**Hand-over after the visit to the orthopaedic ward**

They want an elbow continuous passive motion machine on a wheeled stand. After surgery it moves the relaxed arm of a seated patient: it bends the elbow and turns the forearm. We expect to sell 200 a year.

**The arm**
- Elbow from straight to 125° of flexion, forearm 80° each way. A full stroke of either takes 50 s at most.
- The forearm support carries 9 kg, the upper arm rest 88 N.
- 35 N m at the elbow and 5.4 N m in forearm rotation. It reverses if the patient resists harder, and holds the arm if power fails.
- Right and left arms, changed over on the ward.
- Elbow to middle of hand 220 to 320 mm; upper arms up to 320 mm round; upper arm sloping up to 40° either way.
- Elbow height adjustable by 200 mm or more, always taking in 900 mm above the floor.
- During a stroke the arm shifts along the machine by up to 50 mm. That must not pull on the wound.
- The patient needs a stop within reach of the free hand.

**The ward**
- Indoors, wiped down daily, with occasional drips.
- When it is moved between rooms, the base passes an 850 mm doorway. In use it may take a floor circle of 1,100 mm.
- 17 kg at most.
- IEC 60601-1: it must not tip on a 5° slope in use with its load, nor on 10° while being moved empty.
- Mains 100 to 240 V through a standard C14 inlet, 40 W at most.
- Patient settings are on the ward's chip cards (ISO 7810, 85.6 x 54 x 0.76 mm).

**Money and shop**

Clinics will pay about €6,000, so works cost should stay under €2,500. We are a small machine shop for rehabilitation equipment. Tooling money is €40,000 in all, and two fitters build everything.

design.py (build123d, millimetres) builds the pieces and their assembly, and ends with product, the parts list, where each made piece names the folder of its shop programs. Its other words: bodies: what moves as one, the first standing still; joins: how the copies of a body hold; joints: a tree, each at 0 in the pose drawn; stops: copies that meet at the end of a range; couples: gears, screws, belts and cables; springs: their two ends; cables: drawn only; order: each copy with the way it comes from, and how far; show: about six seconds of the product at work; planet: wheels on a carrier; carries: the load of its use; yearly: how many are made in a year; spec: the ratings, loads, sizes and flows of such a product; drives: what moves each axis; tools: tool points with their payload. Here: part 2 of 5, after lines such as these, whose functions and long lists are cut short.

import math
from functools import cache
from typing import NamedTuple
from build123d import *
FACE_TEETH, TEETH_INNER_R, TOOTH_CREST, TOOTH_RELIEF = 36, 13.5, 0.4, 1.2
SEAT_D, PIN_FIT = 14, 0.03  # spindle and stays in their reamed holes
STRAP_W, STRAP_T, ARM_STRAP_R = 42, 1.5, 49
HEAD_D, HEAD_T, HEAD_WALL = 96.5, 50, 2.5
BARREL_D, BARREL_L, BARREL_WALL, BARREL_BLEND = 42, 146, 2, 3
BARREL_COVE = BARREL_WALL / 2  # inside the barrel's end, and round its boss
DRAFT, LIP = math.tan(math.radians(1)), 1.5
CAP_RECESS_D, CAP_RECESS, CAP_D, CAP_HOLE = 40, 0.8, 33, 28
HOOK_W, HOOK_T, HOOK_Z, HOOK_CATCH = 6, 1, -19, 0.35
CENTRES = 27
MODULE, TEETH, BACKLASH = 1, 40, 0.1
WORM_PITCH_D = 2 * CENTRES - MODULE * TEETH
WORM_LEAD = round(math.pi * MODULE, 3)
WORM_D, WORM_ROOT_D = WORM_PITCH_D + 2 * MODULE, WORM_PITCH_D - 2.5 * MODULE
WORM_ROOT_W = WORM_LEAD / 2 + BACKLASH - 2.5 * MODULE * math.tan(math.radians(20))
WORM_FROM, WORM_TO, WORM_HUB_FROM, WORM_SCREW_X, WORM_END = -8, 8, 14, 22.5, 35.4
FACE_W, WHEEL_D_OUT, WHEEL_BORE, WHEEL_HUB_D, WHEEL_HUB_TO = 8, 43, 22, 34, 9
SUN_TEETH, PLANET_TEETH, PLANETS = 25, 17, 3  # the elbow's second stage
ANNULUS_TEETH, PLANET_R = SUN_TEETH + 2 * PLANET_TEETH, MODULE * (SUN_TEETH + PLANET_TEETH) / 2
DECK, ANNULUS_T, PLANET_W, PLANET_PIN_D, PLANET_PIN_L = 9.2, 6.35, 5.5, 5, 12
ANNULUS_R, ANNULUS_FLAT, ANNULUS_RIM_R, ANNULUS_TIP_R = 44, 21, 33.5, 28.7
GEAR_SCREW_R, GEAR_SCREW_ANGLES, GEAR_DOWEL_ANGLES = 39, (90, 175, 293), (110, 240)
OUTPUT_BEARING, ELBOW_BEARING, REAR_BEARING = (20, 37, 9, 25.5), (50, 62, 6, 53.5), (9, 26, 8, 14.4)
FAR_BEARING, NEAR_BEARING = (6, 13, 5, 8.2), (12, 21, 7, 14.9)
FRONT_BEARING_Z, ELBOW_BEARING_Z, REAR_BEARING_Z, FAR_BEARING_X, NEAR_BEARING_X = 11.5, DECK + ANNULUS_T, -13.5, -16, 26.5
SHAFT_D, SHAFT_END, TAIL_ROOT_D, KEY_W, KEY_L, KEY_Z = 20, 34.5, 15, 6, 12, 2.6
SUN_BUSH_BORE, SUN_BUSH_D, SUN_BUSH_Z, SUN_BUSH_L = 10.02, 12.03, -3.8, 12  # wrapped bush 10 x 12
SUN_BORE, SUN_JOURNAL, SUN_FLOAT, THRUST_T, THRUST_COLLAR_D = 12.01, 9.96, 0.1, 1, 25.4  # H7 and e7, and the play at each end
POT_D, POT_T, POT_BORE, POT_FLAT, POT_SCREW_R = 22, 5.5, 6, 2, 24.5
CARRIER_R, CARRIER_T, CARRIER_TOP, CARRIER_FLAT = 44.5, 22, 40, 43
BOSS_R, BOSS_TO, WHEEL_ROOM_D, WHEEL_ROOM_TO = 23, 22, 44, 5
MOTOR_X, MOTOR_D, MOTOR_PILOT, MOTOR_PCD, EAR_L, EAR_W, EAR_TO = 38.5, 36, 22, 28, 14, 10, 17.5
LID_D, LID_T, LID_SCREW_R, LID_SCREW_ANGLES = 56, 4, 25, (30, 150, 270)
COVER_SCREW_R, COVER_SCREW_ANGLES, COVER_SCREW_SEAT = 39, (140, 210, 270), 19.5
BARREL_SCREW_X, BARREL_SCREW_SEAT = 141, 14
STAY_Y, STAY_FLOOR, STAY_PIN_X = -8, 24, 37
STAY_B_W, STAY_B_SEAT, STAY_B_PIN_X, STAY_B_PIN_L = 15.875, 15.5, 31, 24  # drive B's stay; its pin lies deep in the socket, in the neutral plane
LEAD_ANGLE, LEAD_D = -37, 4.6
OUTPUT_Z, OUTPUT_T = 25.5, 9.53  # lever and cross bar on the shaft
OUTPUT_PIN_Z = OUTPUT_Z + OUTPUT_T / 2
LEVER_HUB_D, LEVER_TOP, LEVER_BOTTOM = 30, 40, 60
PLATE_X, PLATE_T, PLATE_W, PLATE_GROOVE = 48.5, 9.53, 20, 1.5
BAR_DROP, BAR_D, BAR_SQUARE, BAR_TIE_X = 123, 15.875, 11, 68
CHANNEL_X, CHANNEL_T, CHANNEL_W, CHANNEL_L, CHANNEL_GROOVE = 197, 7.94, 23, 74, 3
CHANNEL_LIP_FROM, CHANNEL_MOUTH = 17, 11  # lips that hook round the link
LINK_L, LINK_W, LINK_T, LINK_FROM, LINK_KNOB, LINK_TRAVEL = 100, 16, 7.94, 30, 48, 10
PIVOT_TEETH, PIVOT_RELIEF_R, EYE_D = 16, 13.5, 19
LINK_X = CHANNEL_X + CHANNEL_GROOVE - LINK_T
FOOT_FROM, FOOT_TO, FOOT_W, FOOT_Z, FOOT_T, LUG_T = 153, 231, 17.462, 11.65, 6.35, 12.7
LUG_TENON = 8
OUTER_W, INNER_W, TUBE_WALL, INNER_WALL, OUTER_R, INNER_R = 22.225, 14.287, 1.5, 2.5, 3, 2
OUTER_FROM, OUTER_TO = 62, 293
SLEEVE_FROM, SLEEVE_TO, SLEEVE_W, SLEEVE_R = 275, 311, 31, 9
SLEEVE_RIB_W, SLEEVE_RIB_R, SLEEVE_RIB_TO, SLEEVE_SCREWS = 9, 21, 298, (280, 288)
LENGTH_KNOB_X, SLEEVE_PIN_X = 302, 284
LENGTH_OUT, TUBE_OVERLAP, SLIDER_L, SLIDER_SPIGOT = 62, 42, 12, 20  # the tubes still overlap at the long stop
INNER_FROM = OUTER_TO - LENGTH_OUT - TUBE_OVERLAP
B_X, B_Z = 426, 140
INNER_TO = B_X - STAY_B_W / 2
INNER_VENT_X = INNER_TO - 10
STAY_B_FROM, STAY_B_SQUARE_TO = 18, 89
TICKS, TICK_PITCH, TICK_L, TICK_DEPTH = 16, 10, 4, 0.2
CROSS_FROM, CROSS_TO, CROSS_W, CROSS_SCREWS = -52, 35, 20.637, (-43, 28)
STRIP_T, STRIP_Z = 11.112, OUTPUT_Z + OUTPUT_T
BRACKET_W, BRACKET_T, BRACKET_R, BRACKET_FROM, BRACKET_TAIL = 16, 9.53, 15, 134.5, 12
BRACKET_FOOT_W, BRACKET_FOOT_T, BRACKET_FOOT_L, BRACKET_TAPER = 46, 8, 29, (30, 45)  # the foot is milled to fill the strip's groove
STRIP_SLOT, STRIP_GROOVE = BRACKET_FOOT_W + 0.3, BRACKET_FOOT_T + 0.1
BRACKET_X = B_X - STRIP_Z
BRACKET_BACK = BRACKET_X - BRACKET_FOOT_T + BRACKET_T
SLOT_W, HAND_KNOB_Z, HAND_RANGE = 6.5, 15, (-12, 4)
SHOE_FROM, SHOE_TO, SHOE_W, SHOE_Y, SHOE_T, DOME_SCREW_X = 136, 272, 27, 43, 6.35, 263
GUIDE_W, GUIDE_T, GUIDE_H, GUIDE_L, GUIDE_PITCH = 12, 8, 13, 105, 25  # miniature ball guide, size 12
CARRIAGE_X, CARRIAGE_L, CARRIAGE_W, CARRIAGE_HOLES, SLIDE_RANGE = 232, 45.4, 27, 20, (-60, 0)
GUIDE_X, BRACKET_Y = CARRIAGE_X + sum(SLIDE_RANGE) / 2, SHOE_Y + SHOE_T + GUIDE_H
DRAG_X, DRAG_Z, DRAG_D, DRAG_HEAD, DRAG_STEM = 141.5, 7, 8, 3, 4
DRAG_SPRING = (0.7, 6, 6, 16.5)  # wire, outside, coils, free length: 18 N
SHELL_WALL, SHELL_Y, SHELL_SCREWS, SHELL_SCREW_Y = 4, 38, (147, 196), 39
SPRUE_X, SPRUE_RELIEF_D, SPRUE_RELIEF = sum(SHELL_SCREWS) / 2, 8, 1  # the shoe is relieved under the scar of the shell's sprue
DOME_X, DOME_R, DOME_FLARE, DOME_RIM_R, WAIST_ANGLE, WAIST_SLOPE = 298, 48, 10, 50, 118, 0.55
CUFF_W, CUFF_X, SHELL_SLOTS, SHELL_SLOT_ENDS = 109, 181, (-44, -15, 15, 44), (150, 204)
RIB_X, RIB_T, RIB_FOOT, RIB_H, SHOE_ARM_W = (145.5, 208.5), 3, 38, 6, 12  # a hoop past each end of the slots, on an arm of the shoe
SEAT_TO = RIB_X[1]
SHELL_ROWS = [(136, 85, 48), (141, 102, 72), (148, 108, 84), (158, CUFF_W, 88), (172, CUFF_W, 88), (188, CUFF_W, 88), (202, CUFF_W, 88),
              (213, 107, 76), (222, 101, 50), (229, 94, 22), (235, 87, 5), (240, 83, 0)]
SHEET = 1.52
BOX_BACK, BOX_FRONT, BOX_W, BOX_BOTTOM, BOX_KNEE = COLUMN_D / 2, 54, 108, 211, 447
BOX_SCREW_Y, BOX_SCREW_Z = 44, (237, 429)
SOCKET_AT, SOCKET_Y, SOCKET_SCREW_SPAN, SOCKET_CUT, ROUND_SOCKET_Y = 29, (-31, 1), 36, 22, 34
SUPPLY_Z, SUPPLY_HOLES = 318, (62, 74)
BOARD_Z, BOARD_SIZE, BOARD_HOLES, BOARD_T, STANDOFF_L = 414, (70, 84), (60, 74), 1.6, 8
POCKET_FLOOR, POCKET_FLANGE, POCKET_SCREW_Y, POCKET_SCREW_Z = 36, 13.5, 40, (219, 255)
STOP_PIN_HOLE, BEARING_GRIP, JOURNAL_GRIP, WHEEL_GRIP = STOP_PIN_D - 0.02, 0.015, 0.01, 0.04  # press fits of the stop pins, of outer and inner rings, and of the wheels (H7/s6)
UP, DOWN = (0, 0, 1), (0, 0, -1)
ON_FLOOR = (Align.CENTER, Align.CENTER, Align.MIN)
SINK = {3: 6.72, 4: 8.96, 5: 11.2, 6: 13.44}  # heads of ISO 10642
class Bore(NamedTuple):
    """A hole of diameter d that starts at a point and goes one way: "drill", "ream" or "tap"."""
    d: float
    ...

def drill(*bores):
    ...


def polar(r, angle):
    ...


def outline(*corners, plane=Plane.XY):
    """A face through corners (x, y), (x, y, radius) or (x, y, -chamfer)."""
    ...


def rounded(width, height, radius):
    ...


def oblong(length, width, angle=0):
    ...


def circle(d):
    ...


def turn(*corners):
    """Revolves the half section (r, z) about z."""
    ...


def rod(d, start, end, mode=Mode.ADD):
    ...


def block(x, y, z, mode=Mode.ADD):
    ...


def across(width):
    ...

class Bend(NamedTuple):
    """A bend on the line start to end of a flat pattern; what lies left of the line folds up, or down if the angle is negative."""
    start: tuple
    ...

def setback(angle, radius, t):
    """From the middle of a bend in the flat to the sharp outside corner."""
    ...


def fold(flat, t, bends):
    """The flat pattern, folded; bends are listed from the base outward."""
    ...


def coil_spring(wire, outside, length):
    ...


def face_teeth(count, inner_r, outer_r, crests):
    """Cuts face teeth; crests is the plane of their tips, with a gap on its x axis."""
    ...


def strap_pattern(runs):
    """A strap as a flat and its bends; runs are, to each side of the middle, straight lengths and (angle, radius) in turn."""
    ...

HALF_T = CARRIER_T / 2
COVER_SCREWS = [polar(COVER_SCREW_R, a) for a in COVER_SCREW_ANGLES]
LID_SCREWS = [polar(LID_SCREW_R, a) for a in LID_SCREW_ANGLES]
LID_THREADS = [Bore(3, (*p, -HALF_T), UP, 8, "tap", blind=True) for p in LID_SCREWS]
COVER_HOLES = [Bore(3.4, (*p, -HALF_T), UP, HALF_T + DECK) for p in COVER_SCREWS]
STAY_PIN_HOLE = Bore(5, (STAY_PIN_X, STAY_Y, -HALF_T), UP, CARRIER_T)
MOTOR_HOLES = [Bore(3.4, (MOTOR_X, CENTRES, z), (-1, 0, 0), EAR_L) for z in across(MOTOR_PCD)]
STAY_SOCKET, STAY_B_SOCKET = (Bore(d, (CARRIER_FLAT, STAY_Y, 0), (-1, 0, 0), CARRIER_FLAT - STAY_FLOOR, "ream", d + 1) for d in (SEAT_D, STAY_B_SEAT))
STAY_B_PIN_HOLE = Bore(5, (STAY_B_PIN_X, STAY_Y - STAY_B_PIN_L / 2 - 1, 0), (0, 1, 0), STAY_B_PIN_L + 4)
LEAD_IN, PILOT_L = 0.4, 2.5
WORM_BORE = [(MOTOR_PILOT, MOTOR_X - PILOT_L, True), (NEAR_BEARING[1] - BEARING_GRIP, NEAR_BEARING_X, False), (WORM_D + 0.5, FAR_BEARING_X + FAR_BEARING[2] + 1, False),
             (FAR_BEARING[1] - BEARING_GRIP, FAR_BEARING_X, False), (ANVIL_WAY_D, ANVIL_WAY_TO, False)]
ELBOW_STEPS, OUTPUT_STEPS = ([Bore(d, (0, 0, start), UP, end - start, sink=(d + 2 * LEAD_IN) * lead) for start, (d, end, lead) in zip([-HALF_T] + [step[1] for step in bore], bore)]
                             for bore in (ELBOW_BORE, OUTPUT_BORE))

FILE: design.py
WORM_STEPS = [Bore(d, (start, CENTRES, 0), (-1, 0, 0), start - end, sink=(d + 2 * LEAD_IN) * lead) for start, (d, end, lead) in zip([MOTOR_X] + [step[1] for step in WORM_BORE], WORM_BORE)]
LID_BACK = -HALF_T - LID_T
LID_HOLES = [Bore(3.4, (*p, LID_BACK), UP, LID_T) for p in LID_SCREWS]
POT_THREADS = [Bore(3, (x, 0, LID_BACK), UP, LID_T, "tap") for x in (-POT_SCREW_R, POT_SCREW_R)]
SHAFT_PIN_HOLE = Bore(5, (SHAFT_D / 2, 0, OUTPUT_PIN_Z), (-1, 0, 0), SHAFT_D)
KEYWAY_FLOOR, KEYWAY_TOP = WHEEL_BORE / 2 - 3.5, WHEEL_BORE / 2 + 2.8  # DIN 6885
WHEEL_SEAT_D, WHEEL_BACK = WHEEL_BORE + WHEEL_GRIP, -FACE_W / 2
OUTPUT_JOURNAL, ELBOW_JOURNAL, REAR_JOURNAL = OUTPUT_BEARING[0] + JOURNAL_GRIP, ELBOW_BEARING[0] + JOURNAL_GRIP, REAR_BEARING[0] + JOURNAL_GRIP / 2  # k5
WORM_SOCKET = Bore(8, (0, 0, WORM_END), DOWN, 17.5, "ream")
WORM_HUB_D = NEAR_BEARING[3] - 0.2
WORM_SCREW_HOLE = Bore(4, (WORM_HUB_D / 2, 0, WORM_SCREW_X), (-1, 0, 0), 5, "tap")
SNAP_RING_X, SNAP_GROOVE = NEAR_BEARING_X + NEAR_BEARING[2], (11.5, 1.1)
PLANET_Z, ELBOW_BEARING_TO = DECK + 0.1, ELBOW_BEARING_Z + ELBOW_BEARING[2]
STAGE_TOP, GEAR_LID_TOP = PLANET_Z + PLANET_W, ELBOW_BEARING_TO + 0.8
SUN_BACK, SUN_STEP, SUN_TOP = WHEEL_BACK - 0.1, SUN_BUSH_Z + SUN_BUSH_L + 0.3, STAGE_TOP - 0.2
SPIDER_Z, REAR_SHOULDER_Z, TAIL_ROOT_Z = STAGE_TOP + 0.1, SUN_BACK - SUN_FLOAT, SUN_STEP + SUN_FLOAT + THRUST_T
PLANET_ANGLES = [360 / PLANETS * k for k in range(PLANETS)]
PLANET_PIN_HOLES = [Bore(PLANET_PIN_D - 0.02, (*polar(PLANET_R, a), ELBOW_BEARING_TO), DOWN, ELBOW_BEARING_TO - SPIDER_Z, "ream") for a in PLANET_ANGLES]
GEAR_SCREWS, GEAR_DOWELS = ([polar(GEAR_SCREW_R, a) for a in angles] for angles in (GEAR_SCREW_ANGLES, GEAR_DOWEL_ANGLES))
DECK_HOLES = [*[Bore(4, (*p, DECK), DOWN, 9, "tap", blind=True) for p in GEAR_SCREWS], *[Bore(3.98, (*p, DECK), DOWN, 5.5, "ream") for p in GEAR_DOWELS]]
ANNULUS_HOLES = [*[Bore(4.5, (*p, ANNULUS_T), DOWN, ANNULUS_T) for p in GEAR_SCREWS], *[Bore(4.02, (*p, ANNULUS_T), DOWN, ANNULUS_T, "ream") for p in GEAR_DOWELS]]
GEAR_LID_T = GEAR_LID_TOP - ELBOW_BEARING_Z
GEAR_LID_HOLES = [*[Bore(4.5, (*p, GEAR_LID_TOP), DOWN, GEAR_LID_T, sink=SINK[4] + 0.6) for p in GEAR_SCREWS], *[Bore(4.02, (*p, GEAR_LID_TOP), DOWN, GEAR_LID_T, "ream") for p in GEAR_DOWELS]]
GEAR_LID_BORES = [Bore(ELBOW_BEARING[1] - BEARING_GRIP, (0, 0, ELBOW_BEARING_Z), UP, ELBOW_BEARING[2], sink=ELBOW_BEARING[1] + 2 * LEAD_IN), Bore(ELBOW_BEARING[1] - 2.5, (0, 0, ELBOW_BEARING_TO), UP, GEAR_LID_TOP - ELBOW_BEARING_TO)]


def carrier_outline():
    notch = CENTRES - MOTOR_D / 2 - 4
    with BuildSketch() as plan:
        Circle(CARRIER_R)
        add(outline((0, 0), (MOTOR_X, 0), (MOTOR_X, CARRIER_TOP), (0, CARRIER_TOP)))
        add(outline((-50, -50), (CARRIER_FLAT, -50), (CARRIER_FLAT, notch), (MOTOR_X, notch, 4.2), (MOTOR_X, 50), (-50, 50)), mode=Mode.INTERSECT)
        fillet(plan.vertices().sort_by_distance((CARRIER_R / 2, CARRIER_TOP, 0))[0], 8)
        with Locations(polar(CARRIER_R + 0.5, LEAD_ANGLE - 5)):
            Circle(11, mode=Mode.SUBTRACT)  # room for the lead
    return plan.sketch


def beside_annulus(low, high):
    """The part of the carrier, between two values of y, that may stand higher than its deck."""
    return (carrier_outline() & outline((MOTOR_X - EAR_L, low), (50, low), (50, high), (MOTOR_X - EAR_L, high))) - circle(2 * ANNULUS_RIM_R + 1)


def carrier_block():
    return beside_annulus(STAY_Y - SEAT_D / 2 - 2, 50)


def carrier_ear():
    return beside_annulus(CENTRES - EAR_W / 2, CENTRES + EAR_W / 2)


@cache
def carrier_blank():
    with BuildPart() as carrier:
        extrude(Pos(0, 0, -HALF_T) * carrier_outline(), HALF_T + DECK, UP)
        extrude(carrier_block(), HALF_T, UP)
        extrude(carrier_ear(), EAR_TO, both=True)
    return carrier.part


def carrier_saddle():
    """Drive B has no ring gear, so its carrier is at full thickness from the boss to the stay's socket."""
    edge = BOSS_R + 0.5
    return carrier_outline() & outline((-edge, -edge, BOSS_R), (50, -edge), (50, 50), (-edge, 50))


def make_carrier():
    with BuildPart() as carrier:
        add(carrier_blank())
        extrude(carrier_saddle(), HALF_T, UP)
        rod(2 * BOSS_R, (0, 0, HALF_T), (0, 0, BOSS_TO))
        drill(*OUTPUT_STEPS, *WORM_STEPS, *LID_THREADS, *COVER_HOLES, *MOTOR_HOLES, STAY_B_SOCKET, STAY_B_PIN_HOLE)
    return carrier.part


def make_elbow_carrier():
    with BuildPart() as carrier:
        add(carrier_blank())
        drill(*ELBOW_STEPS, *WORM_STEPS, *LID_THREADS, *COVER_HOLES, *MOTOR_HOLES, STAY_SOCKET, STAY_PIN_HOLE, *DECK_HOLES)
    return carrier.part


def bearing_lid(bearing):
    """Its pilot stands in the wheel's room, round the bearing, and stops short of the worm."""
    seat, pilot, pilot_to, mouth = (bearing[1] - BEARING_GRIP) / 2, WHEEL_ROOM_D / 2 - 0.02, 4 - HALF_T, WHEEL_BACK - 1
    way, neck = bearing[1] / 2 - 2, bearing[1] / 2 + 1.75
    with BuildPart() as lid:
        turn((way, LID_BACK), (LID_D / 2, LID_BACK, -0.3), (LID_D / 2, -HALF_T), (pilot, -HALF_T), (pilot, pilot_to, -0.5), (neck, pilot_to), (neck, mouth),
             (seat, mouth, -0.5), (seat, REAR_BEARING_Z), (way, REAR_BEARING_Z))
        drill(*LID_HOLES, *POT_THREADS)
    return lid.part


def make_lid():
    return bearing_lid(REAR_BEARING)


def make_output_lid():
    return bearing_lid(OUTPUT_BEARING)


def shaft_tail(journal):
    """The half section from the potentiometer's stub to the rear journal."""
    return (0, LID_BACK - POT_T), (POT_BORE / 2, LID_BACK - POT_T, -0.4), (POT_BORE / 2, REAR_BEARING_Z), (journal / 2, REAR_BEARING_Z, -0.4)


def pot_flat():
    block((POT_FLAT, POT_BORE), across(POT_BORE), (LID_BACK - POT_T, LID_BACK + 0.5), Mode.SUBTRACT)


def wheel_keyway():
    return Plane.YZ.offset(KEYWAY_FLOOR) * Pos(0, KEY_Z) * oblong(KEY_L, KEY_W, 90)


def make_output_shaft():
    """The wheel is shut in between its shoulder and the rear bearing's shim."""
    r, seat, collar = OUTPUT_JOURNAL / 2, WHEEL_SEAT_D / 2, OUTPUT_BEARING[3] / 2 - 0.25
    with BuildPart() as shaft:
        turn(*shaft_tail(OUTPUT_JOURNAL), (r, WHEEL_BACK), (seat, WHEEL_BACK, -0.4), (seat, WHEEL_HUB_TO),
             (collar, WHEEL_HUB_TO), (collar, FRONT_BEARING_Z), (r, FRONT_BEARING_Z), (r, SHAFT_END, -0.5), (0, SHAFT_END))
        extrude(wheel_keyway(), KEY_W, (1, 0, 0), mode=Mode.SUBTRACT)
        pot_flat()
        drill(SHAFT_PIN_HOLE)
    return shaft.part


def make_elbow_shaft():
    """Its flange carries the planets. The sun turns on its tail, whose shoulder takes the thrust collar and the rear bearing, and so sets the sun's float."""
    tail, root, seat, lip = SUN_JOURNAL / 2, TAIL_ROOT_D / 2, ELBOW_JOURNAL / 2, ELBOW_BEARING[3] / 2 - 0.25
    with BuildPart() as shaft:
        turn(*shaft_tail(REAR_JOURNAL), (REAR_JOURNAL / 2, REAR_SHOULDER_Z), (tail, REAR_SHOULDER_Z), (tail, TAIL_ROOT_Z), (root, TAIL_ROOT_Z), (root, SPIDER_Z), (lip, SPIDER_Z),
             (lip, ELBOW_BEARING_Z), (seat, ELBOW_BEARING_Z), (seat, ELBOW_BEARING_TO, -0.4), (SHAFT_D / 2, ELBOW_BEARING_TO), (SHAFT_D / 2, SHAFT_END, -0.5), (0, SHAFT_END))
        pot_flat()
        drill(SHAFT_PIN_HOLE, *PLANET_PIN_HOLES)
    return shaft.part


def make_thrust_collar():
    """The sun runs against it, and its rim shuts the wheel in; its boss bears on the inner ring alone."""
    bore, boss, back, disc = REAR_JOURNAL / 2 + 0.02, REAR_BEARING[3] / 2 - 0.2, REAR_BEARING_Z + REAR_BEARING[2], REAR_SHOULDER_Z - THRUST_T
    with BuildPart() as collar:
        turn((bore, back), (boss, back), (boss, disc), (THRUST_COLLAR_D / 2, disc), (THRUST_COLLAR_D / 2, REAR_SHOULDER_Z), (bore, REAR_SHOULDER_Z))
    return collar.part


def flank(teeth, root=None, tip=None, thinner=BACKLASH):
    """Radius and half angle of a 20 degree involute tooth, from its root to its tip."""
    r, pressure = MODULE * teeth / 2, math.radians(20)
    base, root, tip = r * math.cos(pressure), root or r - 1.25 * MODULE, tip or r + MODULE
    involute = lambda a: math.tan(a) - a
    half = lambda x: math.degrees(math.pi / teeth / 2 - thinner / 2 / r + involute(pressure) - involute(math.acos(min(base / x, 1))))
    start = max(base, root)
    return [(x, half(x)) for x in [root] * (root < base - 0.1) + [start + (tip - start) * k / 4 for k in range(5)]]


def gear_outline(teeth, points):
    """A tooth stands on the x axis."""
    edges, (root, foot) = [], points[0]
    for k in range(teeth):
        a = 360 / teeth * k
        rise, fall = ([Vector(polar(x, a + s * half)) for x, half in points] for s in (-1, 1))
        edges += [Edge.make_spline(rise), Edge.make_line(rise[-1], fall[-1]), Edge.make_spline(fall[::-1]), Edge.make_line(fall[0], polar(root, a + 360 / teeth - foot))]
    return Face(Wire(edges))


def cut_teeth(teeth, low, high):
    extrude(Pos(0, 0, low) * (circle(MODULE * (teeth + 4)) - gear_outline(teeth, flank(teeth, tip=MODULE * (teeth / 2 + 1.05)))), high - low, UP, mode=Mode.SUBTRACT)


@cache
def sun_blank():
    bore, relief, seat, tip = SUN_BORE / 2, TAIL_ROOT_D / 2 + 0.25, WHEEL_SEAT_D / 2, MODULE * (SUN_TEETH / 2 + 1)
    with BuildPart() as blank:
        turn((bore, SUN_BACK), (seat, SUN_BACK, -0.5), (seat, WHEEL_HUB_TO), (tip, WHEEL_HUB_TO), (tip, SUN_TOP), (relief, SUN_TOP, -0.4), (relief, SUN_STEP), (bore, SUN_STEP, -0.3))
    return blank.part


def make_sun_gear():
    with BuildPart() as sun:
        add(sun_blank())
        cut_teeth(SUN_TEETH, WHEEL_HUB_TO, SUN_TOP)
        extrude(wheel_keyway(), KEY_W, (1, 0, 0), mode=Mode.SUBTRACT)
    return sun.part


PLANET_BORE = PLANET_PIN_D + 0.05


@cache
def planet_blank():
    tip = MODULE * (PLANET_TEETH / 2 + 1)
    with BuildPart() as blank:
        turn((PLANET_BORE / 2, 0), (tip, 0), (tip, PLANET_W), (PLANET_BORE / 2, PLANET_W, -0.3))
    return blank.part


def make_planet_gear():
    with BuildPart() as planet:
        add(planet_blank())
        cut_teeth(PLANET_TEETH, 0, PLANET_W)
    return planet.part


def annulus_outline():
    with BuildSketch() as plan:
        Circle(ANNULUS_R)
        add(outline((ANNULUS_FLAT, -50), (50, -50), (50, 50), (ANNULUS_FLAT, 50)), mode=Mode.SUBTRACT)
        Circle(ANNULUS_RIM_R)
        fillet([v for v in plan.vertices() if abs(v.X - ANNULUS_FLAT) < 0.01 and abs(v.Y) < ANNULUS_RIM_R], 4.2)
        with Locations(*[Rot(0, 0, a) * Pos(COVER_SCREW_R + 5, 0) for a in COVER_SCREW_ANGLES]):
            SlotCenterToCenter(10, 10.4, mode=Mode.SUBTRACT)  # the housing's bosses pass here
    return plan.sketch


def annulus_gaps():
    return flank(ANNULUS_TEETH, ANNULUS_TIP_R, MODULE * (ANNULUS_TEETH / 2 + 1.25), -BACKLASH)


def make_ring_gear():
    with BuildPart() as gear:
        extrude(annulus_outline() - gear_outline(ANNULUS_TEETH, annulus_gaps()), ANNULUS_T, UP)
        drill(*ANNULUS_HOLES)
    return gear.part


def make_gear_lid():
    with BuildPart() as lid:
        extrude(Pos(0, 0, ELBOW_BEARING_Z) * annulus_outline(), GEAR_LID_T, UP)
        drill(*GEAR_LID_BORES, *GEAR_LID_HOLES)
    return lid.part


@cache
def worm_blank():
    far, far_to, near, neck = FAR_BEARING[0] / 2, FAR_BEARING_X + FAR_BEARING[2] + 0.5, NEAR_BEARING[0] / 2, FAR_BEARING[3] / 2 - 0.2
    relief, groove, groove_to = WORM_ROOT_D / 2 - 0.1, SNAP_GROOVE[0] / 2, SNAP_RING_X + SNAP_GROOVE[1]
    with BuildPart() as blank:
        turn((0, FAR_BEARING_X), (far, FAR_BEARING_X, -0.4), (far, far_to), (neck, far_to), (neck, WORM_FROM), (WORM_D / 2, WORM_FROM, -1), (WORM_D / 2, WORM_TO),
             (relief, WORM_TO), (relief, WORM_HUB_FROM), (WORM_HUB_D / 2, WORM_HUB_FROM), (WORM_HUB_D / 2, NEAR_BEARING_X), (near, NEAR_BEARING_X),
             (near, SNAP_RING_X), (groove, SNAP_RING_X), (groove, groove_to), (near, groove_to), (near, WORM_END, -0.2), (0, WORM_END))
    return blank.part


WORM_GROOVE_Z = WORM_LEAD / 4  # where the groove crosses +x, so that it faces -y at z = 0


def make_worm():
    """Single start, right hand, 20 degree flanks. The near bearing takes its thrust both ways; the far one only steadies it."""
    top = WORM_D / 2 + 0.2
    mouth = WORM_ROOT_W / 2 + (top - WORM_ROOT_D / 2) * math.tan(math.radians(20))
    section = outline((WORM_ROOT_D / 2, -WORM_ROOT_W / 2), (top, -mouth), (top, mouth), (WORM_ROOT_D / 2, WORM_ROOT_W / 2), plane=Plane.XZ)
    one_turn = Solid.sweep(section, Edge.make_helix(WORM_LEAD, WORM_LEAD, WORM_PITCH_D / 2), is_frenet=True)
    with BuildPart() as worm:
        add(worm_blank().rotate(Axis.Z, 100))
        for k in range(-4, 3):
            add(Pos(0, 0, WORM_GROOVE_Z + k * WORM_LEAD) * one_turn, mode=Mode.SUBTRACT, clean=False)
        drill(WORM_SOCKET, WORM_SCREW_HOLE)
    return worm.part


def housing_plan(inset_head, inset_barrel):
    with BuildSketch() as plan:
        Circle(HEAD_D / 2 - inset_head)
        with Locations((0, CENTRES)):
            Rectangle(BARREL_L - inset_barrel, BARREL_D - 2 * inset_barrel, align=(Align.MIN, Align.CENTER))
    return plan.sketch


def housing_skin(inset_head, inset_barrel):
    """Head and barrel as one solid, drafted both ways from the seam, and blended outside."""
    r, t, tube, end = HEAD_D / 2 - inset_head, HEAD_T / 2 - inset_head, BARREL_D / 2 - inset_barrel, BARREL_L - inset_barrel
    with BuildPart() as barrel:
        rod(2 * tube, (0, CENTRES, 0), (end + 1, CENTRES, 0))
        extrude(outline((-1, -t), (end - t * DRAFT, -t), (end, 0), (end - t * DRAFT, t), (-1, t), plane=Plane.XZ), HEAD_D, both=True, mode=Mode.INTERSECT)
        if not inset_barrel:
            fillet(barrel.edges().filter_by(GeomType.ELLIPSE), 1.5)
    with BuildPart() as skin:
        turn((0, -t), (r - t * DRAFT, -t, 3.5 - inset_head), (r, 0), (r - t * DRAFT, t, max(1.5 - inset_head, 0.5)), (0, t))
        add(barrel.part)
        if not inset_barrel:
            fillet([e for e in skin.edges().filter_by(GeomType.BSPLINE) if e.center().X < HEAD_D], BARREL_BLEND)
    return skin.part


def taper(d, x, y, start, end, mode=Mode.ADD):
    """A moulded boss or hole along z that is d across at its start and widens toward its end."""
    with Locations(Plane((x, y, start), z_dir=(0, 0, end - start))):
        Cone(d / 2, d / 2 + abs(end - start) * DRAFT, abs(end - start), align=ON_FLOOR, mode=mode)

def barrel_boss(side):
    """Stands on the barrel's end wall, and is slim where it passes the motor."""
    def section(z, w):
        w += z * DRAFT
        return Pos(0, 0, side * z) * outline((BARREL_SCREW_X - w, CENTRES - w, w - 0.5), (BARREL_L, CENTRES - w), (BARREL_L, CENTRES + w), (BARREL_SCREW_X - w, CENTRES + w, w - 0.5))

    rows = [(0, 3.6), (7, 3.6), (BARREL_SCREW_SEAT - 2, 5), (BARREL_D / 2, 5)] if side > 0 else [(0, 3.6), (BARREL_D / 2, 3.6)]
    return Solid.make_loft([section(*row).outer_wire() for row in rows], ruled=True) & housing_skin(1, 1)


def housing_half(side):
    """The shell on one side of the seam, with the bosses that clamp the carrier and the one in the barrel's end."""
    room = housing_skin(HEAD_WALL, BARREL_WALL)
    barrel_walls = [f for f in room.faces() if f.bounding_box().max.X > BARREL_SCREW_X]
    with BuildPart() as half:
        add(housing_skin(0, 0))
        add(room, mode=Mode.SUBTRACT)
        split(bisect_by=Plane.XY, keep=Keep.TOP if side > 0 else Keep.BOTTOM)
        for x, y in COVER_SCREWS:
            taper(9, x, y, DECK if side > 0 else -HALF_T, side * (HEAD_T / 2 - 1))
        add(barrel_boss(side))
        at_end = [e for e in half.edges() if e.bounding_box().min.X > HEAD_D and side * e.center().Z > 0.1]
        fillet([e for e in at_end if any(wall.distance_to(e @ 0.5) < 0.001 for wall in barrel_walls)], BARREL_COVE)
    return half.part


HOUSING_WAYS = [Bore(STAY_B_SEAT + 0.4, (CARRIER_FLAT - 2, STAY_Y, 0), (1, 0, 0), 10), Bore(9, (*polar(CARRIER_R - 1, LEAD_ANGLE), 0), (*polar(1, LEAD_ANGLE), 0), 10)]


def housing_ways(side):
    """Half holes in the seam for the stay and for the lead's bush."""
    drill(*HOUSING_WAYS)
    for b in HOUSING_WAYS:
        with Locations(Plane(b.at, b.way, (0, 0, -side))):
            Box(b.depth, b.d, 3, align=(Align.MIN, Align.CENTER, Align.MIN), mode=Mode.SUBTRACT)


HOUSING_SCREWS = [*[(*p, COVER_SCREW_SEAT) for p in COVER_SCREWS], (BARREL_SCREW_X, CENTRES, BARREL_SCREW_SEAT)]
HOUSING_INSERTS = [*[(*p, -HALF_T) for p in COVER_SCREWS], (BARREL_SCREW_X, CENTRES, 0)]


def make_output_half():
    with BuildPart() as half:
        add(housing_half(1))
        extrude(housing_plan(1.15, 0.95) - housing_plan(HEAD_WALL + 0.3, BARREL_WALL + 0.4), LIP + 0.2, UP, mode=Mode.SUBTRACT)  # rebate of the lapped seam
        housing_ways(1)
        drill(Bore(SHAFT_D + 1, (0, 0, HEAD_T / 2), DOWN, HEAD_WALL))
        for x, y, seat in HOUSING_SCREWS:
            taper(6, x, y, seat, HEAD_T / 2, Mode.SUBTRACT)
            taper(3.4, x, y, seat, 0, Mode.SUBTRACT)
    return half.part


def make_cap_half():
    with BuildPart() as half:
        add(housing_half(-1))
        extrude(housing_plan(1.3, 1.1) - housing_plan(HEAD_WALL, BARREL_WALL), LIP, UP)
        housing_ways(-1)
        taper(CAP_HOLE + 3.6, 0, 0, HOOK_Z, 1 - HEAD_T / 2)  # collar for the cap's hooks
        taper(CAP_HOLE, 0, 0, HOOK_Z, -HEAD_T / 2, Mode.SUBTRACT)
        drill(Bore(CAP_RECESS_D, (0, 0, -HEAD_T / 2), UP, CAP_RECESS))
        for x, y, z in HOUSING_INSERTS:
            floor = HEAD_WALL - HEAD_T / 2 if z else BARREL_WALL + 0.5 - BARREL_D / 2
            drill(Bore(4, (x, y, z), DOWN, 6))
            taper(3.3, x, y, floor, z, Mode.SUBTRACT)
    return half.part


def make_axis_cap():
    """Four hooks with a 45 degree catch."""
    seat, skirt, barb = CAP_RECESS - HEAD_T / 2, CAP_HOLE / 2 - 0.15, CAP_HOLE / 2 + HOOK_CATCH
    catch = HOOK_Z - 0.1
    with BuildPart() as hooks:
        turn((skirt, seat), (skirt, catch), (barb, catch + barb - skirt), (skirt - 0.25, catch + 2.5), (skirt - HOOK_T, catch + 2.5), (skirt - HOOK_T, seat))
        with BuildSketch(Plane.XY.offset(seat)):
            with PolarLocations(skirt, 4, 45):
                Rectangle(HOOK_W, HOOK_W)
        extrude(amount=HEAD_T / 4, mode=Mode.INTERSECT)
    with BuildPart() as cap:
        turn((0, seat - 1.2), (CAP_D / 2, seat - 1.2, 0.6), (CAP_D / 2, seat), (0, seat))
        add(hooks.part)
    return cap.part


# ================================================================ elbow lever and double joint
OUTPUT_SEAT = Bore(SHAFT_D + 0.02, (0, 0, OUTPUT_T), DOWN, OUTPUT_T, "ream", SHAFT_D + 1)
LEVER_END, LEVER_MID = PLATE_X + PLATE_GROOVE, (LEVER_TOP + LEVER_BOTTOM) / 2
LEVER_HOLES = [OUTPUT_SEAT, Bore(5, (LEVER_HUB_D / 2, 0, OUTPUT_T / 2), (-1, 0, 0), LEVER_HUB_D)]
PLATE_HOLE = Bore(BAR_SQUARE, (0, -BAR_DROP, 0), UP, PLATE_T, sink=BAR_D + 1)
PLATE_SQUARE = BAR_SQUARE + 0.05
BAR_SHOULDER, BAR_TO = PLATE_X + PLATE_T, CHANNEL_X + 2 * TOOTH_CREST
BAR_GROOVES = (CHANNEL_X - 6, CHANNEL_X - 3.5)
BAR_THREAD = Bore(8, (0, 0, BAR_TO), DOWN, 14, "tap", 9, blind=True)
CHANNEL_HOLE = Bore(8.4, (0, 0, 0), UP, CHANNEL_T)
CHANNEL_SLOT_W, CHANNEL_SLOT_T, CHANNEL_SLOT_R = LINK_W + 0.15, LINK_T + 0.11, 6
LINK_HOLES = [Bore(6, (LINK_KNOB, 0, LINK_T), DOWN, LINK_T, "tap"), Bore(8.4, (LINK_L, 0, LINK_T), DOWN, LINK_T)]
LUG_X = LINK_X + LINK_T - 2 * TOOTH_CREST
LUG_THREAD = Bore(8, (0, 0, LUG_T), DOWN, LUG_T, "tap", 9)
PIVOT_RELIEF, PIVOT_INNER_R = TOOTH_CREST + TOOTH_RELIEF, 4


def lever_flat():
    """y points down from the elbow's axis."""
    r = LEVER_HUB_D / 2
    with BuildSketch() as flat:
        add(outline((-r, 0), (-r, 30, 30), (2, LEVER_BOTTOM, 12), (LEVER_END, LEVER_BOTTOM), (LEVER_END, LEVER_TOP), (r, LEVER_TOP, 14), (r, 0)))
        Circle(r)
    return flat.sketch


def make_lever():
    with BuildPart() as lever:
        extrude(lever_flat(), OUTPUT_T, UP)
        drill(*LEVER_HOLES)
    return lever.part


def plate_outline():
    w, top, low, far = PLATE_W / 2, 1 - LEVER_TOP, -1 - LEVER_BOTTOM, OUTPUT_PIN_Z + 11
    return outline((-w, top, 6), (-w, -BAR_DROP - w, w - 0.5), (w, -BAR_DROP - w, w - 0.5), (w, low, 8), (far, low, 2), (far, top, 2))


def plate_groove():
    """The lever's end sits in it, on the back, with a 4 mm fillet weld along each side."""
    return Pos(OUTPUT_PIN_Z, -LEVER_MID) * Face.make_rect(OUTPUT_T + 0.2, 40)


def make_end_plate():
    with BuildPart() as plate:
        extrude(plate_outline(), PLATE_T, UP)
        extrude(plate_groove(), PLATE_GROOVE, UP, mode=Mode.SUBTRACT)
        drill(PLATE_HOLE)
        extrude(Pos(0, -BAR_DROP) * Face.make_rect(PLATE_SQUARE, PLATE_SQUARE), PLATE_T, UP, mode=Mode.SUBTRACT)
    return plate.part


def pivot_relief():
    """What is milled away round a ring of teeth; the rest of the piece lies toward +x."""
    return outline((-20, -20), (PIVOT_RELIEF_R, -20), (PIVOT_RELIEF_R, 20), (-20, 20)) - circle(BAR_D)


def pivot_teeth(crests):
    extrude(crests * pivot_relief(), PIVOT_RELIEF, -crests.z_dir, mode=Mode.SUBTRACT)
    face_teeth(PIVOT_TEETH, PIVOT_INNER_R, BAR_D / 2, crests)


@cache
def bar_blank():
    r = BAR_D / 2
    grooves = [p for z in BAR_GROOVES for p in ((r, z - 0.55), (r - 0.5, z - 0.55), (r - 0.5, z + 0.55), (r, z + 0.55))]
    with BuildPart() as bar:
        turn((0, PLATE_X), (r, PLATE_X, -2.5), *grooves, (r, BAR_TO), (0, BAR_TO))
    return bar.part


def make_lower_bar():
    with BuildPart() as bar:
        add(bar_blank())
        extrude(Pos(0, 0, PLATE_X) * (circle(2 * BAR_D) - Face.make_rect(BAR_SQUARE, BAR_SQUARE)), PLATE_T, UP, mode=Mode.SUBTRACT)  # the square clocks the teeth
        face_teeth(PIVOT_TEETH, PIVOT_INNER_R, BAR_D / 2, Plane.XY.offset(BAR_TO))
        drill(BAR_THREAD)
    return bar.part


def channel_outline():
    w = CHANNEL_W / 2
    return outline((-w, -w, w - 0.5), (CHANNEL_L, -w, 2), (CHANNEL_L, w, 2), (-w, w, w - 0.5))


def channel_groove(inset=0):
    start, w, r = LINK_FROM - LINK_TRAVEL - 1 + inset, CHANNEL_SLOT_W / 2 - inset, CHANNEL_SLOT_R - inset
    return outline((start, -w, r), (CHANNEL_L + 10, -w), (CHANNEL_L + 10, w), (start, w, r))


def channel_mouth():
    return channel_groove((CHANNEL_SLOT_W - CHANNEL_MOUTH) / 2)


def channel_slot():
    return Pos(LINK_KNOB, 0) * oblong(2 * LINK_TRAVEL + 6.1, SLOT_W)


def make_link_channel():
    """A T-slot holds the link on all four sides; the knob only keeps it from sliding."""
    with BuildPart() as channel:
        extrude(channel_outline(), CHANNEL_T, both=True)
        block((-CHANNEL_W, CHANNEL_LIP_FROM), across(CHANNEL_W), (-CHANNEL_T, 0), Mode.SUBTRACT)
        extrude(Pos(0, 0, CHANNEL_GROOVE) * channel_groove(), CHANNEL_SLOT_T, DOWN, mode=Mode.SUBTRACT)
        extrude(channel_mouth(), CHANNEL_T, DOWN, mode=Mode.SUBTRACT)
        extrude(channel_slot(), CHANNEL_T, UP, mode=Mode.SUBTRACT)
        pivot_teeth(Plane((0, 0, 0), (1, 0, 0), DOWN))
        drill(CHANNEL_HOLE)
    return channel.part


def link_flat():
    w = LINK_W / 2
    with BuildSketch() as flat:
        add(outline((LINK_FROM, -w, 6.5), (LINK_L, -w), (LINK_L, w), (LINK_FROM, w, 6.5)))
        with Locations((LINK_L, 0)):
            Circle(EYE_D / 2)
        fillet([v for v in flat.vertices() if abs(abs(v.Y) - w) < 0.01 and LINK_L - EYE_D < v.X < LINK_L], 6)
    return flat.sketch


def make_link_bar():
    with BuildPart() as bar:
        extrude(link_flat(), LINK_T, UP)
        pivot_teeth(Plane((LINK_L, 0, LINK_T), (-1, 0, 0), UP))
        drill(*LINK_HOLES)
    return bar.part


LUG_TOP = FOOT_Z + FOOT_T - 1.5


def lug_outline():
    w, tenon = FOOT_W / 2, LUG_TENON / 2
    return outline((-w, FOOT_Z), (-w, -w), (w, -w), (w, FOOT_Z), (tenon, FOOT_Z), (tenon, LUG_TOP), (-tenon, LUG_TOP), (-tenon, FOOT_Z))


def make_foot_lug():
    with BuildPart() as lug:
        extrude(lug_outline(), LUG_T, UP)
        pivot_teeth(Plane.XY.offset(LUG_T))
        drill(LUG_THREAD)
    return lug.part


def foot_outline():
    w = FOOT_W / 2
    return outline((FOOT_FROM, -w, 2), (FOOT_TO, -w, 2), (FOOT_TO, w, 2), (FOOT_FROM, w, 2)) - Pos(LUG_X + LUG_T / 2, 0) * Face.make_rect(LUG_T + 0.25, LUG_TENON + 0.25)


def make_foot():
    with BuildPart() as foot:
        extrude(foot_outline(), FOOT_T, UP)
    return foot.part


# ================================================================ forearm telescope
OUTER_PIN_HOLE = Bore(3, (SLEEVE_PIN_X, 0, -OUTER_W / 2), UP, TUBE_WALL)
SLEEVE_RIB_ANGLE = 225
SLEEVE_SOCKET, SLEEVE_BORE = OUTER_W + 0.2, INNER_W + 0.1
SLEEVE_HOLES = [Bore(6, (LENGTH_KNOB_X, SLEEVE_W / 2, 0), (0, -1, 0), 9, "tap"), Bore(3, (SLEEVE_PIN_X, 0, -SLEEVE_W / 2), UP, 5),
                *[Bore(5, (x, *polar(SLEEVE_RIB_R, SLEEVE_RIB_ANGLE)), (0, *polar(-1, SLEEVE_RIB_ANGLE)), 8.5, "tap") for x in SLEEVE_SCREWS]]
OUTER_CORNER = (OUTER_W / 2 - OUTER_R) * math.sqrt(2) + OUTER_R
SLIDER_PIN_X, LENGTH_STOP_X = INNER_FROM + SLIDER_SPIGOT / 2, OUTER_TO - LENGTH_OUT - 1.5
INNER_HOLES = [*[Bore(3, (x, -INNER_W / 2, 0), (0, 1, 0), INNER_W) for x in (SLIDER_PIN_X, LENGTH_STOP_X)], Bore(3, (INNER_VENT_X, 0, INNER_W / 2), DOWN, INNER_WALL)]  # the last vents the weld
TICK_X = [INNER_TO - 17 - TICK_PITCH * k for k in range(TICKS)]
STAY_B_TO = B_Z - STAY_FLOOR - 1
STAY_B_HOLE = Bore(5, (0, STAY_B_SEAT / 2, B_Z - STAY_B_PIN_X), (0, -1, 0), STAY_B_SEAT)


def square_tube(width, wall, radius, start, end):
    with BuildSketch(Plane.YZ.offset(start)) as section:
        RectangleRounded(width, width, radius)
        RectangleRounded(width - 2 * wall, width - 2 * wall, max(radius - wall, 0.2), mode=Mode.SUBTRACT)
    extrude(section.sketch, end - start, (1, 0, 0))


def make_outer_tube():
    with BuildPart() as tube:
        square_tube(OUTER_W, TUBE_WALL, OUTER_R, OUTER_FROM, OUTER_TO)
        drill(OUTER_PIN_HOLE)
    return tube.part


def make_inner_tube():
    top = INNER_W / 2
    with BuildPart() as tube:
        square_tube(INNER_W, INNER_WALL, INNER_R, INNER_FROM, INNER_TO)
        drill(*INNER_HOLES)
        for x in TICK_X:
            extrude(outline((x - TICK_DEPTH, top), (x, top - TICK_DEPTH), (x + TICK_DEPTH, top), plane=Plane.XZ), TICK_L / 2, both=True, mode=Mode.SUBTRACT)
    return tube.part


def sleeve_outline(rib):
    with BuildSketch() as section:
        RectangleRounded(SLEEVE_W, SLEEVE_W, SLEEVE_R)
        if rib:
            corners = section.vertices()
            with PolarLocations(SLEEVE_RIB_R / 2, 1, SLEEVE_RIB_ANGLE):
                Rectangle(SLEEVE_RIB_R, SLEEVE_RIB_W)
            fillet([v for v in section.vertices() if v.X < 0 > v.Y and Vector(v).length < SLEEVE_RIB_R and min(v.distance_to(c) for c in corners) > 0.01], 4.2)
    return Plane.YZ * section.sketch


def sleeve_socket():
    return Plane.YZ.offset(SLEEVE_FROM) * rounded(SLEEVE_SOCKET, SLEEVE_SOCKET, OUTER_R)


def make_length_collar():
    """Two set screws in the rib drive the outer tube into the opposite corner of its socket."""
    with BuildPart() as collar:
        extrude(Pos(SLEEVE_RIB_TO, 0, 0) * sleeve_outline(False), SLEEVE_TO - SLEEVE_RIB_TO, (1, 0, 0))
        chamfer(collar.faces().sort_by(Axis.X)[-1].edges(), 0.8)
        extrude(Pos(SLEEVE_FROM, 0, 0) * sleeve_outline(True), SLEEVE_RIB_TO - SLEEVE_FROM, (1, 0, 0))
        extrude(sleeve_socket(), OUTER_TO - SLEEVE_FROM, (1, 0, 0), mode=Mode.SUBTRACT)
        extrude(Plane.YZ.offset(OUTER_TO) * rounded(SLEEVE_BORE, SLEEVE_BORE, INNER_R), SLEEVE_TO - OUTER_TO, (1, 0, 0), mode=Mode.SUBTRACT)
        drill(*SLEEVE_HOLES)
    return collar.part


def make_slider():
    body, spigot = OUTER_W - 2 * TUBE_WALL - 0.4, INNER_W - 2 * INNER_WALL - 0.2
    with BuildPart() as slider:
        with BuildSketch(Plane.YZ.offset(INNER_FROM)):
            RectangleRounded(body, body, OUTER_R - TUBE_WALL)
        extrude(amount=-SLIDER_L)
        chamfer(slider.faces().sort_by(Axis.X)[0].edges(), 0.8)
        with BuildSketch(Plane.YZ.offset(INNER_FROM)):
            RectangleRounded(spigot, spigot, 1)
        extrude(amount=SLIDER_SPIGOT)
        chamfer(slider.faces().sort_by(Axis.X)[-1].edges(), 0.6)
        drill(INNER_HOLES[0])
    return slider.part


def make_forearm_stay():
    r = (STAY_B_SEAT - PIN_FIT) / 2
    with BuildPart() as stay:
        block(across(STAY_B_W), across(STAY_B_W), (STAY_B_FROM, STAY_B_SQUARE_TO))
        turn((0, STAY_B_SQUARE_TO), (r, STAY_B_SQUARE_TO), (r, STAY_B_TO, -1), (0, STAY_B_TO))
        drill(STAY_B_HOLE)
    return stay.part


# ================================================================ hand support
CROSS_HOLES = [OUTPUT_SEAT, Bore(5, (0, LEVER_HUB_D / 2, OUTPUT_T / 2), (0, -1, 0), LEVER_HUB_D), *[Bore(d, (x, 0, OUTPUT_T), DOWN, OUTPUT_T, "tap") for d, x in ((6, HAND_KNOB_Z), *((4, x) for x in CROSS_SCREWS))]]
STRIP_HOLES = [Bore(13, (HAND_KNOB_Z, 0, STRIP_T), DOWN, STRIP_T - STRIP_GROOVE), *[Bore(4.5, (x, 0, STRIP_T), DOWN, STRIP_T, sink=SINK[4]) for x in CROSS_SCREWS]]
SHOE_THREADS = [Bore(4, (x, 0, SHOE_T), DOWN, SHOE_T, "tap") for x in SHELL_SCREWS]
DOME_SCREW_HOLE = Bore(4.5, (DOME_SCREW_X, 0, SHOE_T), DOWN, SHOE_T, sink=SINK[4] + 0.6)
SPRUE_RELIEF_HOLE = Bore(SPRUE_RELIEF_D, (SPRUE_X, 0, 0), UP, SPRUE_RELIEF)
CARRIAGE_SCREWS, CARRIAGE_SEAT = [(CARRIAGE_X + x, y) for x in across(CARRIAGE_HOLES) for y in across(CARRIAGE_HOLES)], 3.3
CARRIAGE_BORES = [Bore(d, (*p, 0), UP, depth) for d, depth in ((6, CARRIAGE_SEAT), (3.4, SHOE_T)) for p in CARRIAGE_SCREWS]
GUIDE_SCREWS = [GUIDE_X + GUIDE_PITCH * (k - 1.5) for k in range(4)]
SLIDE_STOPS = [CARRIAGE_X + end + side * (CARRIAGE_L / 2 + 2) for end, side in zip(SLIDE_RANGE, (-1, 1))]
BRACKET_FOOT_Z = [BRACKET_Y + BRACKET_T + s for s in (-BRACKET_FOOT_L, BRACKET_TAIL + 1)]
BRACKET_HOLES = [*[Bore(4.5, (x, 0, 0), UP, BRACKET_T) for x in GUIDE_SCREWS], *[Bore(4, (x, 0, 0), UP, BRACKET_T) for x in SLIDE_STOPS], Bore(DRAG_STEM + 0.3, (DRAG_X, DRAG_Z, 0), UP, BRACKET_T)]


def strip_outline():
    w = CROSS_W / 2
    return outline((CROSS_FROM, -w), (CROSS_TO, -w), (CROSS_TO, w), (CROSS_FROM, w))


def cross_flat():
    with BuildSketch() as flat:
        add(strip_outline())
        Circle(LEVER_HUB_D / 2)
    return flat.sketch


def make_cross_bar():
    with BuildPart() as bar:
        extrude(cross_flat(), OUTPUT_T, UP)
        drill(*CROSS_HOLES)
    return bar.part


def make_clamp_strip():
    """It bridges the bracket's foot, which cannot tip in the groove; the knob only keeps it from sliding."""
    with BuildPart() as strip:
        extrude(strip_outline(), STRIP_T, UP)
        block(across(STRIP_SLOT), across(CROSS_W), (0, STRIP_GROOVE), Mode.SUBTRACT)
        drill(*STRIP_HOLES)
    return strip.part


def bracket_pattern():
    gain, w, foot, head = setback(90, BRACKET_R, BRACKET_T), BRACKET_W / 2, BRACKET_FOOT_W / 2, DRAG_Z + 5
    axis = BRACKET_BACK - 2 * gain + BRACKET_Y + BRACKET_T
    half = [(BRACKET_FROM, head, 4), (DRAG_X + 6, head, 4), (DRAG_X + 14, w, 4), (axis - BRACKET_TAPER[1], w), (axis - BRACKET_TAPER[0], foot, 6), (axis + BRACKET_TAIL, foot, 2)]
    return outline(*half, *[(p[0], -p[1], *p[2:]) for p in half[::-1]]), [Bend((BRACKET_BACK - gain, w), (BRACKET_BACK - gain, -w), 90, BRACKET_R)]


def bracket_slots():
    """The foot has a slot on each side, one for each arm."""
    with BuildSketch(Plane.YZ.offset(BRACKET_X)) as slots:
        with Locations(*[(y, BRACKET_Y + BRACKET_T + sum(HAND_RANGE) / 2) for y in (-HAND_KNOB_Z, HAND_KNOB_Z)]):
            SlotOverall(HAND_RANGE[1] - HAND_RANGE[0] + 6.1, SLOT_W, 90)
    return slots.sketch


def make_hand_bracket():
    flat, bends = bracket_pattern()
    with BuildPart() as bracket:
        add(fold(flat, BRACKET_T, bends))
        block((BRACKET_X, BRACKET_BACK + 1), across(BRACKET_FOOT_W + 2), BRACKET_FOOT_Z, Mode.SUBTRACT)
        extrude(bracket_slots(), BRACKET_T, (-1, 0, 0), mode=Mode.SUBTRACT)
        drill(*BRACKET_HOLES)
    return bracket.part


def shoe_outline():
    w, wide, arm, far = SHOE_W / 2, CARRIAGE_HOLES / 2 + 6, RIB_FOOT + 1, CARRIAGE_X + CARRIAGE_HOLES / 2 + 6
    wrist, palm = RIB_X[0] + SHOE_ARM_W / 4, RIB_X[1] - SHOE_ARM_W / 4
    half = [(SHOE_FROM, w, 2), (wrist - SHOE_ARM_W + 3, arm, 3), (wrist + 3, arm, 3), (wrist + 6, w, 4), (palm - 2, w, 3), (palm - 2, arm, 3), (palm + SHOE_ARM_W - 3, arm, 3), (palm + SHOE_ARM_W, wide, 4),
            (far, wide, 6), (SHOE_TO, 8, 5)]
    return outline(*half, *[(x, -y, r) for x, y, r in half[::-1]])


def make_shoe():
    with BuildPart() as shoe:
        extrude(shoe_outline(), SHOE_T, UP)
        drill(*SHOE_THREADS, DOME_SCREW_HOLE, *CARRIAGE_BORES, SPRUE_RELIEF_HOLE)
    return shoe.part


def make_drag_pad():
    """Its spring presses it on the shoe: about 4 N of drag, which keeps the empty shell from running down."""
    end = GUIDE_H + BRACKET_T - 2
    with BuildPart() as pad:
        turn((0, 0), (DRAG_D / 2, 0, -0.4), (DRAG_D / 2, DRAG_HEAD), (DRAG_STEM / 2, DRAG_HEAD), (DRAG_STEM / 2, end, -0.4), (0, end))
    return pad.part


def make_drag_spring():
    return coil_spring(*DRAG_SPRING[:2], GUIDE_H - DRAG_HEAD)


def shell_line(x, width, wall_angle, depth):
    """Points across the forearm, at that depth in the wall: a trough that curls up toward its edges."""
    steps, side = 60, [Vector(0, 0)]
    for k in range(steps):
        side.append(side[-1] + Vector(polar(1, wall_angle * ((k + 0.5) / steps) ** 1.5)))
    side = [p * (width / 2 / side[-1].X) for p in side]
    line = [Vector(x, SHELL_Y - p.Y, s * p.X) for s, run in ((-1, side[:0:-1]), (1, side)) for p in run]
    normals = [(line[min(k + 1, 2 * steps)] - line[max(k - 1, 0)]).cross(Vector(1, 0, 0)).normalized() for k in range(2 * steps + 1)]
    return [p + n * depth for p, n in zip(line, normals)][::10]


def shell_section(*row):
    inner, outer = shell_line(*row, 0), shell_line(*row, SHELL_WALL)
    marks = list(range(len(inner)))
    return Wire([Edge.make_spline(inner, parameters=marks), Edge.make_line(inner[-1], outer[-1]), Edge.make_spline(outer[::-1], parameters=marks), Edge.make_line(outer[0], inner[0])])


DOME = Plane((DOME_X, SHELL_Y, 0), (1, 0, 0), (0, -1, 0))


def dome_body(depth):
    """The ball that the hand lies round, with its flared foot, at that depth under the skin."""
    flare = Vector(math.sqrt((DOME_R + DOME_FLARE) ** 2 - DOME_FLARE ** 2), DOME_FLARE)
    foot, base = flare.normalized() * (DOME_R - depth), -4 * SHELL_WALL
    with BuildPart() as body:
        with BuildSketch(Plane.XZ):
            with BuildLine():
                RadiusArc((0, DOME_R - depth), foot, DOME_R - depth)
                RadiusArc(foot, (flare.X, -depth), -DOME_FLARE - depth)
                Polyline((flare.X, -depth), (2 * DOME_R, -depth), (2 * DOME_R, base), (0, base), (0, DOME_R - depth))
            make_face()
        revolve(axis=Axis.Z)
    return body.part


def palm_dome():
    """Hollow, and trimmed to the shell's waist."""
    wrist, half = SHELL_ROWS[-1][0] - DOME_X, SHELL_ROWS[-1][1] / 2
    with BuildSketch(Plane.XY.offset(-2 * SHELL_WALL)) as plan:
        with BuildLine():
            rim = CenterArc((0, 0), DOME_RIM_R, -WAIST_ANGLE, 2 * WAIST_ANGLE)
            Spline(rim @ 1, (wrist, half), tangents=(rim % 1, (-1, WAIST_SLOPE)))
            Line((wrist, half), (wrist, -half))
            Spline((wrist, -half), rim @ 0, tangents=((1, WAIST_SLOPE), rim % 0))
        make_face()
    with BuildPart() as dome:
        add(dome_body(0))
        add(dome_body(SHELL_WALL), mode=Mode.SUBTRACT)
        extrude(plan.sketch, 2 * DOME_R, UP, mode=Mode.INTERSECT)
    return DOME * dome.part


DOME_BOSS = Plane((DOME_SCREW_X, SHOE_Y, 0), (1, 0, 0), (0, -1, 0))


def dome_boss():
    """Inside the dome, with a web to its wall: the shoe carries the hand's push from here."""
    with BuildPart() as boss:
        taper(9.5, 0, 0, 0, DOME_R)
        extrude(outline((-18, -1), (0, -1), (0, 1), (-18, 1)), DOME_R, UP, taper=-0.6)
        taper(3.2, 0, 0, DOME_R, 0, Mode.SUBTRACT)
        drill(Bore(5, (0, 0, 0), UP, 9))
    return (DOME_BOSS * boss.part) & (DOME * dome_body(SHELL_WALL / 2))


def cuff_rib(x):
    """A hoop behind the cuff. Its foot stands on the shoe, so the side walls do not hang on the ends of the slots."""
    (x0, *a), (x1, *b) = next(pair for pair in zip(SHELL_ROWS, SHELL_ROWS[1:]) if pair[1][0] > x)
    row = x, *[u + (v - u) * (x - x0) / (x1 - x0) for u, v in zip(a, b)]
    wall, back = shell_line(*row, SHELL_WALL / 2), shell_line(*row, SHELL_WALL + RIB_H)
    root = [(p.Y, p.Z) for p in wall[1:-1]]
    crest = [(back[-3].Y, back[-3].Z), (SHOE_Y, RIB_FOOT)]
    with BuildPart() as rib:
        extrude(outline(*root, *crest, *[(y, -z) for y, z in crest[::-1]], plane=Plane.YZ.offset(x)), RIB_T, both=True)
        extrude(outline(*[(x + s * (RIB_T / 2 - (y - SHELL_Y) * DRAFT / 2), y) for s, y in ((-1, 0), (1, 0), (1, SHOE_Y), (-1, SHOE_Y))]), CUFF_W, both=True, mode=Mode.INTERSECT)
    return rib.part


def strap_slots():
    return [Solid.make_loft([(Plane.XZ.offset(-y) * Pos(sum(SHELL_SLOT_ENDS) / 2, z) * oblong(SHELL_SLOT_ENDS[1] - SHELL_SLOT_ENDS[0] + w, w)).wire() for y, w in ((SHOE_Y, 3.2), (0, 4.4))], ruled=True) for z in SHELL_SLOTS]


def make_hand_shell():
    with BuildPart() as shell:
        add(Solid.make_loft([shell_section(*row) for row in SHELL_ROWS]))
        add(palm_dome())
        add(dome_boss())
        block((SHOE_FROM + 2, SEAT_TO), (SHELL_Y + 1.5, SHOE_Y), across(20))  # seat for the shoe
        add([cuff_rib(x) for x in RIB_X])
        add(strap_slots(), mode=Mode.SUBTRACT)
        for x in SHELL_SCREWS:
            drill(Bore(4.5, (x, SHELL_SCREW_Y, 0), (0, 1, 0), 5, sink=SINK[4]), Bore(SINK[4], (x, SHELL_SCREW_Y, 0), (0, -1, 0), 2))
    return shell.part


WRIST_STRAP_Y = SHELL_Y - 0.8


def wrist_strap_pattern():
    """A closed loop: across the cuff's floor, out through the inner slots and up the outside; its ends overlap by 70 mm of hook and loop."""
    out = (SHELL_SLOTS[2] - 1.5 * STRAP_T, (-90, STRAP_T), 1.6, (104, STRAP_T), 2, (25, 64), 2, (51, 35))
    return strap_pattern([(*out, 3, (90, 10), 84), (*out, 4.6, (90, 10), 84)])


def make_wrist_strap():
    flat, bends = wrist_strap_pattern()
    with BuildPart() as strap:
        add(fold(flat, STRAP_T, bends))
    return strap.part


# ================================================================ box and pocket
GAIN = setback(90, SHEET, SHEET)
BEND_R = 2 * SHEET  # outside
TRAY_DEPTH = BOX_FRONT - SHEET - BOX_BACK
SUPPLY_SCREWS = [(y, SUPPLY_Z + z) for y in across(SUPPLY_HOLES[0]) for z in across(SUPPLY_HOLES[1])]
BOARD_SCREWS = [(y, BOARD_Z + z) for y in across(BOARD_HOLES[0]) for z in across(BOARD_HOLES[1])]
POCKET_SCREWS = [(y, z) for z in POCKET_SCREW_Z for y in (-POCKET_SCREW_Y, POCKET_SCREW_Y)]
FRONT_SCREWS = [(y, z) for z in BOX_SCREW_Z for y in (-BOX_SCREW_Y, BOX_SCREW_Y)]
SOCKET_SCREWS = [(SOCKET_AT + s, y) for y in SOCKET_Y for s in across(SOCKET_SCREW_SPAN)]
CLINCH_HOLE = 4.2


def round_holes(d, centres):
    return [Pos(*p) * circle(d) for p in centres]


def cut_edges(folded):
    """Where the two faces of a folded sheet meet its outline, its vents and its windows."""
    skins = [f for f in folded.faces() if all(abs(e.length - SHEET) > 0.001 for e in f.edges())]
    rims = [e for f in skins for e in f.edges() if not e.is_closed]
    return [e for e in rims if rims.count(e) == 1]
